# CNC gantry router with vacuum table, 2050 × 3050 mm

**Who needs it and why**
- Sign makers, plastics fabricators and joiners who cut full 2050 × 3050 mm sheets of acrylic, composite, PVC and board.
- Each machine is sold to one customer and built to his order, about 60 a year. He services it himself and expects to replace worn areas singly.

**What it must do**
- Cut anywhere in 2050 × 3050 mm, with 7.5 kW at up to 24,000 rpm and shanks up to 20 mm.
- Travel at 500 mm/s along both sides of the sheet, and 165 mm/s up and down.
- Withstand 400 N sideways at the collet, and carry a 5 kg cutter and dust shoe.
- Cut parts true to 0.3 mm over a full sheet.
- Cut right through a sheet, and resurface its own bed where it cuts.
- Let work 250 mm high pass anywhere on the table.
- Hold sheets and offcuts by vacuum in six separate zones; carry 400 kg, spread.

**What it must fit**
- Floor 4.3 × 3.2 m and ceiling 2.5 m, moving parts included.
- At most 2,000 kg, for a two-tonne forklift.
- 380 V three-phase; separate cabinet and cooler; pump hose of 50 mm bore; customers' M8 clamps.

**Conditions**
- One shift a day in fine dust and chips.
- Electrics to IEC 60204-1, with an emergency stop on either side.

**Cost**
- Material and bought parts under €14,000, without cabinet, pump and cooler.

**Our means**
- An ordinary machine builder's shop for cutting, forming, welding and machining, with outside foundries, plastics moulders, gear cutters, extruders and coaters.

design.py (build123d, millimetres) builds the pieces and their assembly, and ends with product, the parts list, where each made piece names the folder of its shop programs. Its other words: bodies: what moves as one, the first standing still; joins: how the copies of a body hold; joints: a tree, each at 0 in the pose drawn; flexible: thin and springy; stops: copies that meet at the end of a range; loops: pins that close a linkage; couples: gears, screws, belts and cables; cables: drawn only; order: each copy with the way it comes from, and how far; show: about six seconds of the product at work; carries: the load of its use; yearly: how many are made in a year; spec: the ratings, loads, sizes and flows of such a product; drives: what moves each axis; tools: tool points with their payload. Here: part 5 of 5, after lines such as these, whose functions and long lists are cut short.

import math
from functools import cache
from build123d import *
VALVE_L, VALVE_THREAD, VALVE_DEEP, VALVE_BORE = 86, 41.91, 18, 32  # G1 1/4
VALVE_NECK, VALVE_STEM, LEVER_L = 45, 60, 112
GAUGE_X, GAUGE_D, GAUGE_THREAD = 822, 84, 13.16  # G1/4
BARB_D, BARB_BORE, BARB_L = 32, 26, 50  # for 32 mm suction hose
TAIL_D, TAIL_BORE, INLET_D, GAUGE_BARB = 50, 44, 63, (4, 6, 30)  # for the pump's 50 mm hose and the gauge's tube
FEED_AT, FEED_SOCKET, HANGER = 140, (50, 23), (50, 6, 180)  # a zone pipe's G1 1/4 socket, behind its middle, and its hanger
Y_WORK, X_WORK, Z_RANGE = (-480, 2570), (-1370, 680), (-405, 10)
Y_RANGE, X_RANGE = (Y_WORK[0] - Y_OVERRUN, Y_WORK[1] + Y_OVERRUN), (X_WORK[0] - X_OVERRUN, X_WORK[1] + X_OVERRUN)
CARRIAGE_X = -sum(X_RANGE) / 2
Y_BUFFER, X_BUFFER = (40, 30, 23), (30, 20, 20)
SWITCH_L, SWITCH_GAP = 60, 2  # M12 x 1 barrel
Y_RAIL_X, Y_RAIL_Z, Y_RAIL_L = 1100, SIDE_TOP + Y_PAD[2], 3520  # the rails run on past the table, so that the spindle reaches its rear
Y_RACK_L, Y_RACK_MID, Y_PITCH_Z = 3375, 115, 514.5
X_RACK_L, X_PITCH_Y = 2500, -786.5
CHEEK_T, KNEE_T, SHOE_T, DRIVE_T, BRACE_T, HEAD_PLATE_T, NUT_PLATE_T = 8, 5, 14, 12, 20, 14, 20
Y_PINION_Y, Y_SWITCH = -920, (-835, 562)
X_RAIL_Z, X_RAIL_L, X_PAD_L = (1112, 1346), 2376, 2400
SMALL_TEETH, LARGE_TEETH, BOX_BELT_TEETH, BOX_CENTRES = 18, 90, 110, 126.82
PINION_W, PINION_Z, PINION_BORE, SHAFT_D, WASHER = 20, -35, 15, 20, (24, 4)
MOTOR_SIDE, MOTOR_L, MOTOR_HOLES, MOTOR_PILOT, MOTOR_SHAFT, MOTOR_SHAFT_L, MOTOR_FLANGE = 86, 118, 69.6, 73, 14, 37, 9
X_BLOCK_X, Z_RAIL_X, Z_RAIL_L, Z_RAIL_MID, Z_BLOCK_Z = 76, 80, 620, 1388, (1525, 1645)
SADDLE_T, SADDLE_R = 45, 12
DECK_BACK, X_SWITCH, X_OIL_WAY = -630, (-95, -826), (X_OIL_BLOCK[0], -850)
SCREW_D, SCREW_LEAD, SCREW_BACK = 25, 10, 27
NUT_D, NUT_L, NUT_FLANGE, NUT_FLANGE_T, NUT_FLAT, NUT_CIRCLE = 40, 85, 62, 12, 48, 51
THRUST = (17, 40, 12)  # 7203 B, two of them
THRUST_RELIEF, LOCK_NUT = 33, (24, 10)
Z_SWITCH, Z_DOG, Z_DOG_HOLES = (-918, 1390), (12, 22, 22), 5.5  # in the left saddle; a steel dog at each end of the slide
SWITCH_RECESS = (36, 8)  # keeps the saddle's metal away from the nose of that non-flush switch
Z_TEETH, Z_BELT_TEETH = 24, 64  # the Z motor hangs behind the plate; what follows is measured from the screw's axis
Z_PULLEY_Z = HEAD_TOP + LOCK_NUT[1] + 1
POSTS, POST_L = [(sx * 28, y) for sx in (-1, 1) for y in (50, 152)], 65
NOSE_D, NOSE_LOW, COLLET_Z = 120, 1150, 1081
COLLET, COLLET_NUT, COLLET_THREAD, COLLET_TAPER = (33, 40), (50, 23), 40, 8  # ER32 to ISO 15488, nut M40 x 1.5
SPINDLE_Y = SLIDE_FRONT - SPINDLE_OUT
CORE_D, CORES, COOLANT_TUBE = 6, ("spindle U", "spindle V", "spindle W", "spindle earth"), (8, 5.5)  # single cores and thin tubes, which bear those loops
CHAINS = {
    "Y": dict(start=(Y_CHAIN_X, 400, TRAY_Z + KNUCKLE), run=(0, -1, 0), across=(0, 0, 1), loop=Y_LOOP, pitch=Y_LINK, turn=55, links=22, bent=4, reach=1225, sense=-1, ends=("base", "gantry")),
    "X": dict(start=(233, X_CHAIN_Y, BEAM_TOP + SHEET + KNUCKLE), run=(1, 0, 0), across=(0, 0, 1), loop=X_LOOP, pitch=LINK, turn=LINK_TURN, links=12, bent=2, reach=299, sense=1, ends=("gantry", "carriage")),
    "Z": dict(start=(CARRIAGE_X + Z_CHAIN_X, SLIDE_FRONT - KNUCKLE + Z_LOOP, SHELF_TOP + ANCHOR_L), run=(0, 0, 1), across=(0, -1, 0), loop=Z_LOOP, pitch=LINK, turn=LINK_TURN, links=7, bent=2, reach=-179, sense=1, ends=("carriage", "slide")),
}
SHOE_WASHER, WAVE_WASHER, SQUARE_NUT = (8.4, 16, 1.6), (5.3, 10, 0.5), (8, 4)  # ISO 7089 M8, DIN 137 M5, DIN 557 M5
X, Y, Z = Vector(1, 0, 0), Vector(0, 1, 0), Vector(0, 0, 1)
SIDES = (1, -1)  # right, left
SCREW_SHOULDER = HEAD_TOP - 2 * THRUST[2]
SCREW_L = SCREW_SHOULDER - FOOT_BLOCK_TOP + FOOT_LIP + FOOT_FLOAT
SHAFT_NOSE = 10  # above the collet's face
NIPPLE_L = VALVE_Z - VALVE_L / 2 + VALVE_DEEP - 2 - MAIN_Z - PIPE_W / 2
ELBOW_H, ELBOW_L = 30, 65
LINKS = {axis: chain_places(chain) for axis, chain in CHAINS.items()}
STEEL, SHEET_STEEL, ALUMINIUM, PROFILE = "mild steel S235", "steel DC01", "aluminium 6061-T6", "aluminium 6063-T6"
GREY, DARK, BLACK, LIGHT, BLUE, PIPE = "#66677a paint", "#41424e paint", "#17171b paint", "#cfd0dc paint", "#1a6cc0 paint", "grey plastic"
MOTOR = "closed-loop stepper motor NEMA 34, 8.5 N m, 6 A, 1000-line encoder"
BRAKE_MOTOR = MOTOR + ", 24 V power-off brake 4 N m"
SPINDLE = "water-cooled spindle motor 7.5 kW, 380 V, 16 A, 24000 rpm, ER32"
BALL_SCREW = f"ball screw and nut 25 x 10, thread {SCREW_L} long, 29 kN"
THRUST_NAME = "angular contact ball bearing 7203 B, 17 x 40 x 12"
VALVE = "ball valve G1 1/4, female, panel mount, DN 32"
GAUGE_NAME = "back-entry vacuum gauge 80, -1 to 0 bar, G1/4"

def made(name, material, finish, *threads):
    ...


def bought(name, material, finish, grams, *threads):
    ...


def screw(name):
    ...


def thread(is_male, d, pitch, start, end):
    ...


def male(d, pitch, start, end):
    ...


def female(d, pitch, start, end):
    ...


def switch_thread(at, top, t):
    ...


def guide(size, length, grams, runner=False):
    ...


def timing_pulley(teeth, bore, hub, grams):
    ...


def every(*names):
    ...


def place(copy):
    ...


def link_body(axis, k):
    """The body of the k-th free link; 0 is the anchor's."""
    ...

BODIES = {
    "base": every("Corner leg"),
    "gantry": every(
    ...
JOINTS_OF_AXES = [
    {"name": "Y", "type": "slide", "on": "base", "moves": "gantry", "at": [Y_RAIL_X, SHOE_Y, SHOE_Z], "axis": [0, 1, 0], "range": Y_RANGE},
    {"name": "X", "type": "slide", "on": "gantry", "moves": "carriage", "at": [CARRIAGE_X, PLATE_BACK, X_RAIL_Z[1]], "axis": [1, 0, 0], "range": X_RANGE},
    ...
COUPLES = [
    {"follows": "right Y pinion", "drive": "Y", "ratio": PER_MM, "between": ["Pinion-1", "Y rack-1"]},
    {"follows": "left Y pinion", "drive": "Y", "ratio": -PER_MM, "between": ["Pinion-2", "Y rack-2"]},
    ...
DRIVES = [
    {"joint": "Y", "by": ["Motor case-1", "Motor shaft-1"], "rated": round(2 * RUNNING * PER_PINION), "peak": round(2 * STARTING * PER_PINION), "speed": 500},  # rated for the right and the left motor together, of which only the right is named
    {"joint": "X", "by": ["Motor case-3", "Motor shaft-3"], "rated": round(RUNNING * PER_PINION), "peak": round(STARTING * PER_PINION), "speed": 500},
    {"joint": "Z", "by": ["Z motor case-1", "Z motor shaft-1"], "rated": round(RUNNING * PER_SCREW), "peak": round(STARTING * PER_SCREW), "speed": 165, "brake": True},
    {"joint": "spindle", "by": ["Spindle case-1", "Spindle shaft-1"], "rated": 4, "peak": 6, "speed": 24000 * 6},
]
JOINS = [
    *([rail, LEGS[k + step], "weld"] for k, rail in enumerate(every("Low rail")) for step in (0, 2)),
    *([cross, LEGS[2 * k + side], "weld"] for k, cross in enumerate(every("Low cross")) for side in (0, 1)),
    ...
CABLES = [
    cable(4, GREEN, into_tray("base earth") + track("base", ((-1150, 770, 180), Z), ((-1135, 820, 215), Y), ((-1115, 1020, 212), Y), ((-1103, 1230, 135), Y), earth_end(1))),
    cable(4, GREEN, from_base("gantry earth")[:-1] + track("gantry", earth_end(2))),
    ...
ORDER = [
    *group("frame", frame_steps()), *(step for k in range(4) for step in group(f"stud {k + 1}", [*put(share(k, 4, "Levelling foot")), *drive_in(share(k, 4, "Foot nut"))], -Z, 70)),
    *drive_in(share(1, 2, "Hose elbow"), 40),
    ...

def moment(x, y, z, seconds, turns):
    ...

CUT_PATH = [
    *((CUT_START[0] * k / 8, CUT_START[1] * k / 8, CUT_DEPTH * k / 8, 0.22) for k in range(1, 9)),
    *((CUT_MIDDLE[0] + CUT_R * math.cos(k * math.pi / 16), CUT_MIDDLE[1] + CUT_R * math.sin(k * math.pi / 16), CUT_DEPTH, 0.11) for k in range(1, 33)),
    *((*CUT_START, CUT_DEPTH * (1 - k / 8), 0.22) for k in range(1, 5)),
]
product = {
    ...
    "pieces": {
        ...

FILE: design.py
        "Socket": bought("heavy-duty panel connector size 16 B, 40 contacts, keyed, 500 V 16 A", "die-cast aluminium", "grey paint", 220),
        "Socket screw": screw("ISO4762 M4x10"),
        "Coolant union": bought(f"bulkhead union for {COOLANT_TUBE[0]} x {COOLANT_TUBE[1]} tube, M16 x 1.5", "brass", "nickel", 45, male(16, 1.5, 0, -14)),
        "Union nut": bought("hex lock nut M16x1.5, 19 across flats, 2.8 high", "brass", "nickel", 3, female(16, 1.5, 0, 2.8)),
        "Tile": made("Tile", "PVC", "#a06e3c plastic"),
        "Tile sleeve": bought("collar sleeve (compression limiter) M5, 7 x 13", "steel", "zinc steel", 2),
        "Tile screw": screw("ISO4762 M5x20"),
        "Port": made("Port", "PVC", "black plastic"),
        "Slot strip": made("Slot strip", PROFILE, "#7c8499 anodised aluminium"),
        "Strip screw": {"bought": "ISO10642 M6x16"},
        "Side trim": made("Side trim", PROFILE, "aluminium"),
        "Side trim screw": {"bought": "ISO10642 M4x30"},
        "Front trim": made("Front trim", PROFILE, "aluminium"),
        "Front trim screw": {"bought": "ISO10642 M4x30"},
        "End zone pipe": made("End zone pipe", STEEL, GREY),
        "Middle zone pipe": made("Middle zone pipe", STEEL, GREY),
        "Pipe hanger": made("Pipe hanger", STEEL, GREY),
        "Hose barb": bought("weld-on hose barb 32 x 50", STEEL, GREY, 95),
        "Feed socket": bought("weld-on half socket G1 1/4, EN 10241", STEEL, GREY, 105, female(VALVE_THREAD, 2.309, 0, FEED_SOCKET[1])),
        "Pipe cap": made("Pipe cap", SHEET_STEEL, GREY),
        "Vacuum main": made("Vacuum main", STEEL, GREY),
        "Outlet cap": made("Outlet cap", SHEET_STEEL, GREY),
        "Hose tail": bought("weld-on hose barb 50 x 50", STEEL, GREY, 155),
        "Gauge barb": bought("weld-on hose barb 6 x 30", STEEL, GREY, 4),
        "Valve body": bought(VALVE, "brass", "nickel", 650, male(22, 1, VALVE_NECK, VALVE_STEM - 2), *(thread(False, VALVE_THREAD, 2.309, X * (s * VALVE_L / 2), X * (s * (VALVE_L / 2 - VALVE_DEEP))) for s in SIDES)),
        "Valve ball": bought(VALVE, "brass", "chrome", 180, male(8, 1.25, VALVE_STEM + 2.8, VALVE_STEM + 12)),
        "Valve bezel": bought("round panel nut M22 x 1, 60 across", "brass", "#8a8c96 paint", 120, female(22, 1, 0, 8)),
        "Valve lever": bought("valve lever 112 long, with sleeve", "steel", "#f5d312 plastic", 55),
        "Lever nut": {"bought": "ISO4032 M8"},
        "Valve nipple": bought("weld-on nipple G1 1/4, EN 10241", STEEL, GREY, 145, male(VALVE_THREAD, 2.309, NIPPLE_L - VALVE_DEEP - 2, NIPPLE_L)),
        "Hose elbow": bought("hose elbow, G1 1/4 male, barb 32", "PVC", PIPE, 95, male(VALVE_THREAD, 2.309, 0, 2 - VALVE_DEEP)),
        "Gauge case": bought(GAUGE_NAME, "steel", "black paint", 220, male(GAUGE_THREAD, 1.337, 0, -16)),
        "Gauge dial": bought(GAUGE_NAME, "aluminium", "white paint", 15),
        "Gauge nut": bought("hex lock nut G1/4, 17 across flats, 4 high", "brass", "nickel", 4, female(GAUGE_THREAD, 1.337, 0, 4)),
        "Pump inlet": bought("PVC bulkhead hose connector 50 x 50, M63 x 1.5", "PVC", PIPE, 135, male(INLET_D, 1.5, 0, -20)),
        "Inlet nut": bought("plastic lock nut M63 x 1.5", "PA6", PIPE, 16, female(INLET_D, 1.5, 0, 8)),
        "Y rail": guide(30, Y_RAIL_L, 16190),
        "Y rail screw": screw("ISO4762 M8x25"),
        "Y block": guide(30, Y_RAIL_L, 880, runner=True),
        "Y rack": bought(f"helical rack, module 1.5, left hand, 20 x 20, hardened and ground, {Y_RACK_L} long", "steel C45", "bright steel", 9530),
        "Y rack screw": screw("ISO4762 M6x20"),
        "Shoe": made("Shoe", STEEL, BLACK),
        "Striker": made("Striker", STEEL, BLACK),
        "Shoe washer": {"bought": "ISO7089 M8"},
        "Shoe screw": screw("ISO4762 M8x25"),
        "Drive plate": made("Drive plate", STEEL, GREY, switch_thread(Y_SWITCH, DRIVE_T / 2, DRIVE_T)),
        "Front cheek": made("Front cheek", STEEL, BLACK),
        "Right rear cheek": made("Right rear cheek", STEEL, BLACK),
        "Left rear cheek": made("Left rear cheek", STEEL, BLACK),
        "Knee": made("Knee", STEEL, BLACK),
        "Upright head": made("Upright head", STEEL, BLACK),
        "Brace": made("Brace", STEEL, BLACK),
        "Drive guard": made("Drive guard", SHEET_STEEL, "#9496a4 paint"),
        "Cover bar": made("Cover bar", STEEL, BLACK),
        "Beam": made("Beam", STEEL, DARK),
        "Beam rib": made("Beam rib", STEEL, DARK),
        "Nut plate": made("Nut plate", STEEL, DARK),
        "Beam seat": made("Beam seat", STEEL, DARK),
        "X rail pad": made("X rail pad", STEEL, "bright steel"),
        "X stop pad": made("X stop pad", STEEL, DARK),
        "Rack riser": made("Rack riser", STEEL, "bright steel"),
        "Chain trough": made("Chain trough", SHEET_STEEL, DARK),
        "Beam bolt": screw("ISO4762 M12x45"),
        "Beam dowel": {"bought": "ISO2338 10x20"},
        "Right cover": made("Right cover", SHEET_STEEL, LIGHT),
        "Left cover": made("Left cover", SHEET_STEEL, LIGHT),
        "Cover screw": {"bought": "ISO10642 M4x12"},
        "Gland": bought("cable gland M16 x 1.5, for 5 to 10 mm", "PA6", "black plastic", 8, male(16, 1.5, 0, -8)),
        "Gland nut": bought("hex lock nut M16x1.5, 19 across flats, 2.8 high", "brass", "nickel", 3, female(16, 1.5, 0, 2.8)),
        "Grommet": bought("rubber edge grommet for a 90 mm hole", "rubber EPDM", "black rubber", 12),
        "Stop button": bought("emergency stop button 22 mm, latching, 2 NC, 24 V 3 A", "PA6", "red plastic", 60, male(22, 1, 0, -14)),
        "Button nut": bought("hex lock nut M22x1, 26 across flats, 2.5 high", "brass", "nickel", 5, female(22, 1, 0, 2.5)),
        "Oiler": bought("hand oil pump, 0.3 litre, 6 ml a stroke", "aluminium", "aluminium", 600),
        "Oiler screw": screw("ISO4762 M5x16"),
        "Oiler nut": {"bought": "ISO7040 M5"},
        "Y chain arm": made("Y chain arm", STEEL, BLACK),
        "Y arm screw": screw("ISO7380 M6x16"),
        "Home switch": bought("inductive proximity switch M12 x 1, 4 mm, 24 V, NC", "brass", "nickel", 30, male(12, 1, 0, SWITCH_L)),
        "Switch nut": bought("hex lock nut M12x1, 15 across flats, 2.5 high", "brass", "nickel", 2, female(12, 1, 0, 2.5)),
        "X rail": guide(25, X_RAIL_L, 7630),
        "X rail screw": screw("ISO4762 M6x20"),
        "X block": guide(25, X_RAIL_L, 510, runner=True),
        "X rack": bought(f"helical rack, module 1.5, left hand, 20 x 20, hardened and ground, {X_RACK_L} long", "steel C45", "bright steel", 7060),
        "X rack screw": screw("ISO4762 M6x20"),
        "X end stop": made("X end stop", STEEL, DARK),
        "X stop screw": screw("ISO4762 M6x70"),
        "X buffer": bought("rubber stop buffer 30 x 20, stud M8 x 20", "rubber NR", "black rubber", 32, male(8, 1.25, 0, -X_BUFFER[2])),
        "Belt box": made("Belt box", ALUMINIUM, "#3d6aa5 paint"),
        "Box lid": made("Box lid", ALUMINIUM, DARK),
        "Box dowel": {"bought": "ISO2338 6x20"},
        "Lid screw": screw("ISO4762 M5x25"),
        "Box screw": screw("ISO4762 M6x50"),
        "Box pivot": {"bought": "ISO2338 6x60"},
        "Jack block": made("Jack block", STEEL, "blackened steel"),
        "Jack block screw": screw("ISO4762 M6x30"),
        "Jack screw": {"bought": "ISO4026 M8x35"},
        "Jack nut": {"bought": "ISO4032 M8"},
        "Lid shim": bought("shim ring 25 x 35 x 0.5, steel, DIN 988", "steel", "bright steel", 2),
        "Bearing inner ring": {"bought": "BEARING 6003"},
        "Bearing outer ring": {"bought": "BEARING 6003"},
        "Pinion shaft": made("Pinion shaft", "steel C45", "blackened steel"),
        "Pinion key": bought("parallel key DIN 6885 A 5 x 5 x 16", "steel C45", "bright steel", 3),
        "Pulley key": bought("parallel key DIN 6885 A 6 x 6 x 20", "steel C45", "bright steel", 5),
        "Pinion": made("Pinion", "case-hardening steel 16MnCr5", "blackened steel"),
        "End washer": made("End washer", "steel C45", "blackened steel"),
        "End screw": {"bought": "ISO10642 M5x12"},
        "Large pulley": timing_pulley(LARGE_TEETH, SHAFT_D, 50, 870),
        "Small pulley": timing_pulley(SMALL_TEETH, MOTOR_SHAFT, 28, 30),
        "Set screw": {"bought": "ISO4026 M5x6"},
        "Box belt": bought("timing belt HTD 5M, 15 wide, endless, 550 long, 110 teeth", "rubber CR", "black rubber", 32),
        "Motor case": bought(MOTOR, "laminated steel", "black paint", 3700),
        "Motor encoder": bought(MOTOR, "die-cast aluminium", "aluminium", 200),
        "Motor shaft": bought(MOTOR, "steel", "ground steel", 95),
        "Motor screw": screw("ISO4762 M5x20"),
        "Motor nut": bought("square nut M5, DIN 557", "steel", "zinc steel", 1.4, female(5, 0.8, 0, SQUARE_NUT[1])),
        "Carriage plate": made("Carriage plate", ALUMINIUM, DARK),
        "X block screw": screw("ISO4762 M6x25"),
        "Deck": made("Deck", ALUMINIUM, BLACK, switch_thread(X_SWITCH, 0, DRIVE_T)),
        "Deck screw": screw("ISO4762 M5x30"),
        "Right saddle": made("Right saddle", ALUMINIUM, BLUE),
        "Left saddle": made("Left saddle", ALUMINIUM, BLUE, switch_thread(Z_SWITCH, -SWITCH_RECESS[1], SADDLE_T - SWITCH_RECESS[1])),
        "Saddle bolt": screw("ISO4762 M8x45"),
        "Saddle screw": screw("ISO4762 M5x40"),
        "X chain arm": made("X chain arm", STEEL, BLACK),
        "X arm screw": screw("ISO7380 M5x16"),
        "Z rail": guide(25, Z_RAIL_L, 1990),
        "Z rail screw": screw("ISO4762 M6x25"),
        "Z block": guide(25, Z_RAIL_L, 510, runner=True),
        "Head block": made("Head block", ALUMINIUM, BLUE),
        "Head screw": screw("ISO4762 M8x35"),
        "Thrust inner ring": bought(THRUST_NAME, "bearing steel", "ground steel", 20),
        "Thrust outer ring": bought(THRUST_NAME, "bearing steel", "ground steel", 45),
        "Thrust shim": bought("shim ring 28 x 40 x 0.5, steel, DIN 988", "steel", "bright steel", 2.5),
        "Bearing cap": made("Bearing cap", STEEL, "zinc steel"),
        "Cap screw": screw("ISO4762 M4x12"),
        "Lock nut": bought("self-locking bearing nut M17 x 1", "steel", "black steel", 16, female(THRUST[0], 1, 0, LOCK_NUT[1])),
        "Ball screw": bought(BALL_SCREW, "bearing steel", "bright steel", 2050, male(SCREW_D, SCREW_LEAD, -SCREW_L, 0), male(THRUST[0], 1, 2 * THRUST[2] - 2, Z_PULLEY_Z - SCREW_SHOULDER)),
        "Screw key": bought("parallel key DIN 6885 A 5 x 5 x 16", "steel C45", "bright steel", 3),
        "Ball nut": bought(BALL_SCREW, "bearing steel", "grey steel", 570, female(SCREW_D, SCREW_LEAD, -NUT_L, 0)),
        "Nut screw": screw("ISO4762 M6x25"),
        "Nut block": made("Nut block", ALUMINIUM, "aluminium"),
        "Foot block": made("Foot block", ALUMINIUM, "aluminium"),
        "Foot block screw": screw("ISO4762 M6x55"),
        "Circlip": {**bought("external circlip DIN 471 17 x 1", "spring steel", "black steel", 1), "flexible": True},
        "Buffer ring": bought("polyurethane buffer ring 26 x 38 x 12", "TPU", "black rubber", 9),
        "Motor plate": made("Motor plate", STEEL, "zinc steel"),
        "Motor plate screw": screw("ISO4762 M6x20"),
        "Z motor case": bought(BRAKE_MOTOR, "laminated steel", "black paint", 4650),
        "Z motor encoder": bought(BRAKE_MOTOR, "die-cast aluminium", "aluminium", 200),
        "Z motor shaft": bought(BRAKE_MOTOR, "steel", "ground steel", 95),
        "Z motor screw": screw("ISO4762 M5x16"),
        "Z pulley": timing_pulley(Z_TEETH, MOTOR_SHAFT, 28, 55),
        "Z belt": bought("timing belt HTD 5M, 15 wide, endless, 320 long, 64 teeth", "rubber CR", "black rubber", 19),
        "Post": bought("hexagon standoff M5 x 65, male and female", "steel", "zinc steel", 42, male(5, 0.8, 0, -7), female(5, 0.8, POST_L, POST_L - 12)),
        "Top bracket": made("Top bracket", SHEET_STEEL, BLUE),
        "Belt guard": made("Belt guard", STEEL, BLUE),
        "Shelf screw": screw("ISO7380 M5x10"),
        "Shelf nut": {"bought": "ISO7040 M5"},
        "Slide plate": made("Slide plate", ALUMINIUM, BLACK),
        "Z block screw": screw("ISO4762 M6x20"),
        "Nut block screw": screw("ISO4762 M6x25"),
        "Z dog": made("Z dog", STEEL, "blackened steel"),
        "Z dog screw": screw("ISO4762 M4x30"),
        "Clamp pivot": {"bought": "ISO2338 6x20"},
        "Spindle clamp": made("Spindle clamp", ALUMINIUM, "aluminium"),
        "Clamp screw": screw("ISO4762 M8x25"),
        "Pinch screw": screw("ISO4762 M8x40"),
        "Oil block": bought("oil distributor, five adjustable outlets for 4 mm tube", "brass", "brass", 140),
        "Oil block screw": screw("ISO4762 M5x20"),
        "Spindle case": bought(SPINDLE, "stainless steel", "polished stainless steel", 28000),
        "Spindle cap": bought(SPINDLE, "aluminium", "dark grey paint", 500),
        "Spindle shaft": bought(SPINDLE, "steel", "ground steel", 4000, male(COLLET_THREAD, 1.5, COLLET_Z + SHAFT_NOSE, COLLET_Z + SHAFT_NOSE + 20)),
        "Collet": bought("ER32 spring collet, to clamp 12 mm", "spring steel", "ground steel", 150),
        "Collet nut": bought("ER32 collet nut, M40 x 1.5, balanced", "steel", "bright steel", 150, female(COLLET_THREAD, 1.5, 7, COLLET_NUT[1])),
        "Cutter": bought("carbide-tipped router bit 12 x 80, two flutes", "tool steel", "ground steel", 60),
        "Chain anchor": bought("drag chain end bracket, floor mount", "PA6-GF30", "black plastic", 70),
        "Chain foot": bought("drag chain end bracket, face mount", "PA6-GF30", "black plastic", 85),
        "Anchor screw": screw("ISO4762 M5x16"),
        "Y chain link": bought("drag chain link, pitch 100, 78 x 36 inside, self-supporting, for radius 125", "PA6-GF30", "black plastic", 110),
        "Chain link": bought("drag chain link, pitch 122, 78 x 36 inside, self-supporting", "PA6-GF30", "black plastic", 130),
        "End bracket": bought("drag chain end bracket, pivoting", "PA6-GF30", "black plastic", 130),
        "End link": bought("drag chain end link, pitch 122, locking", "PA6-GF30", "black plastic", 190),
        "Chain pins": bought("pair of drag chain pins 20", "acetal", "#f7d916 plastic", 12),
        "End link screw": screw("ISO4762 M5x12"),
    },
    "bodies": BODIES,
    "joins": JOINS,
    "joints": JOINTS_OF_AXES,
    "loops": [{"between": [link_body(axis, c["links"]), c["ends"][1]], "at": list(LINKS[axis][-1].position), "axis": list(Plane(LINKS[axis][-1]).z_dir)} for axis, c in CHAINS.items()],
    "couples": COUPLES,
    "stops": [
        {"joint": "Y", "at": Y_RANGE[0], "between": ["Striker-2", "Buffer-1"]},
        {"joint": "Y", "at": Y_RANGE[1], "between": ["Striker-1", "Buffer-2"]},
        {"joint": "X", "at": X_RANGE[1], "between": ["Right saddle-1", "X buffer-1"]},
        {"joint": "X", "at": X_RANGE[0], "between": ["Left saddle-1", "X buffer-2"]},
        {"joint": "Z", "at": Z_RANGE[0], "between": ["Ball nut-1", "Buffer ring-1"]},
        {"joint": "Z", "at": Z_RANGE[1], "between": ["Ball nut-1", "Buffer ring-2"]},
    ],
    "drives": DRIVES,
    "tools": [{"on": "Spindle shaft-1", "at": [CARRIAGE_X, SPINDLE_Y, COLLET_Z], "payload_kg": 5}],
    "cables": CABLES,
    "order": ORDER,
    "show": [moment(*step, turns=k + 1) for k, step in enumerate(CUT_PATH)],
    "carries": [{"on": every("Tile"), "newtons": 4000}],
    "spec": {
        "grams": 1450000,
        "volts": 380,
        "watts": 9000,
        "flows": [{
            "of": "air", "bar": 0.8, "bore": 25,
            "in": list(place("Hose elbow-1").from_local_coords((ELBOW_L - 2, 0, ELBOW_H))), "out": list(place("Hose tail-1").from_local_coords((0, 0, BARB_L - 2))),
            "open": {f"valve {k}": 0 if k == 1 else 90 for k in range(1, 7)}, "shut": {f"valve {k}": 90 for k in range(1, 7)},
        }],
        "loads": [{"on": "Spindle shaft-1", "newtons": 400, "way": way, "at": [CARRIAGE_X, SPINDLE_Y, COLLET_Z]} for way in ([1, 0, 0], [0, 1, 0])],
    },
}
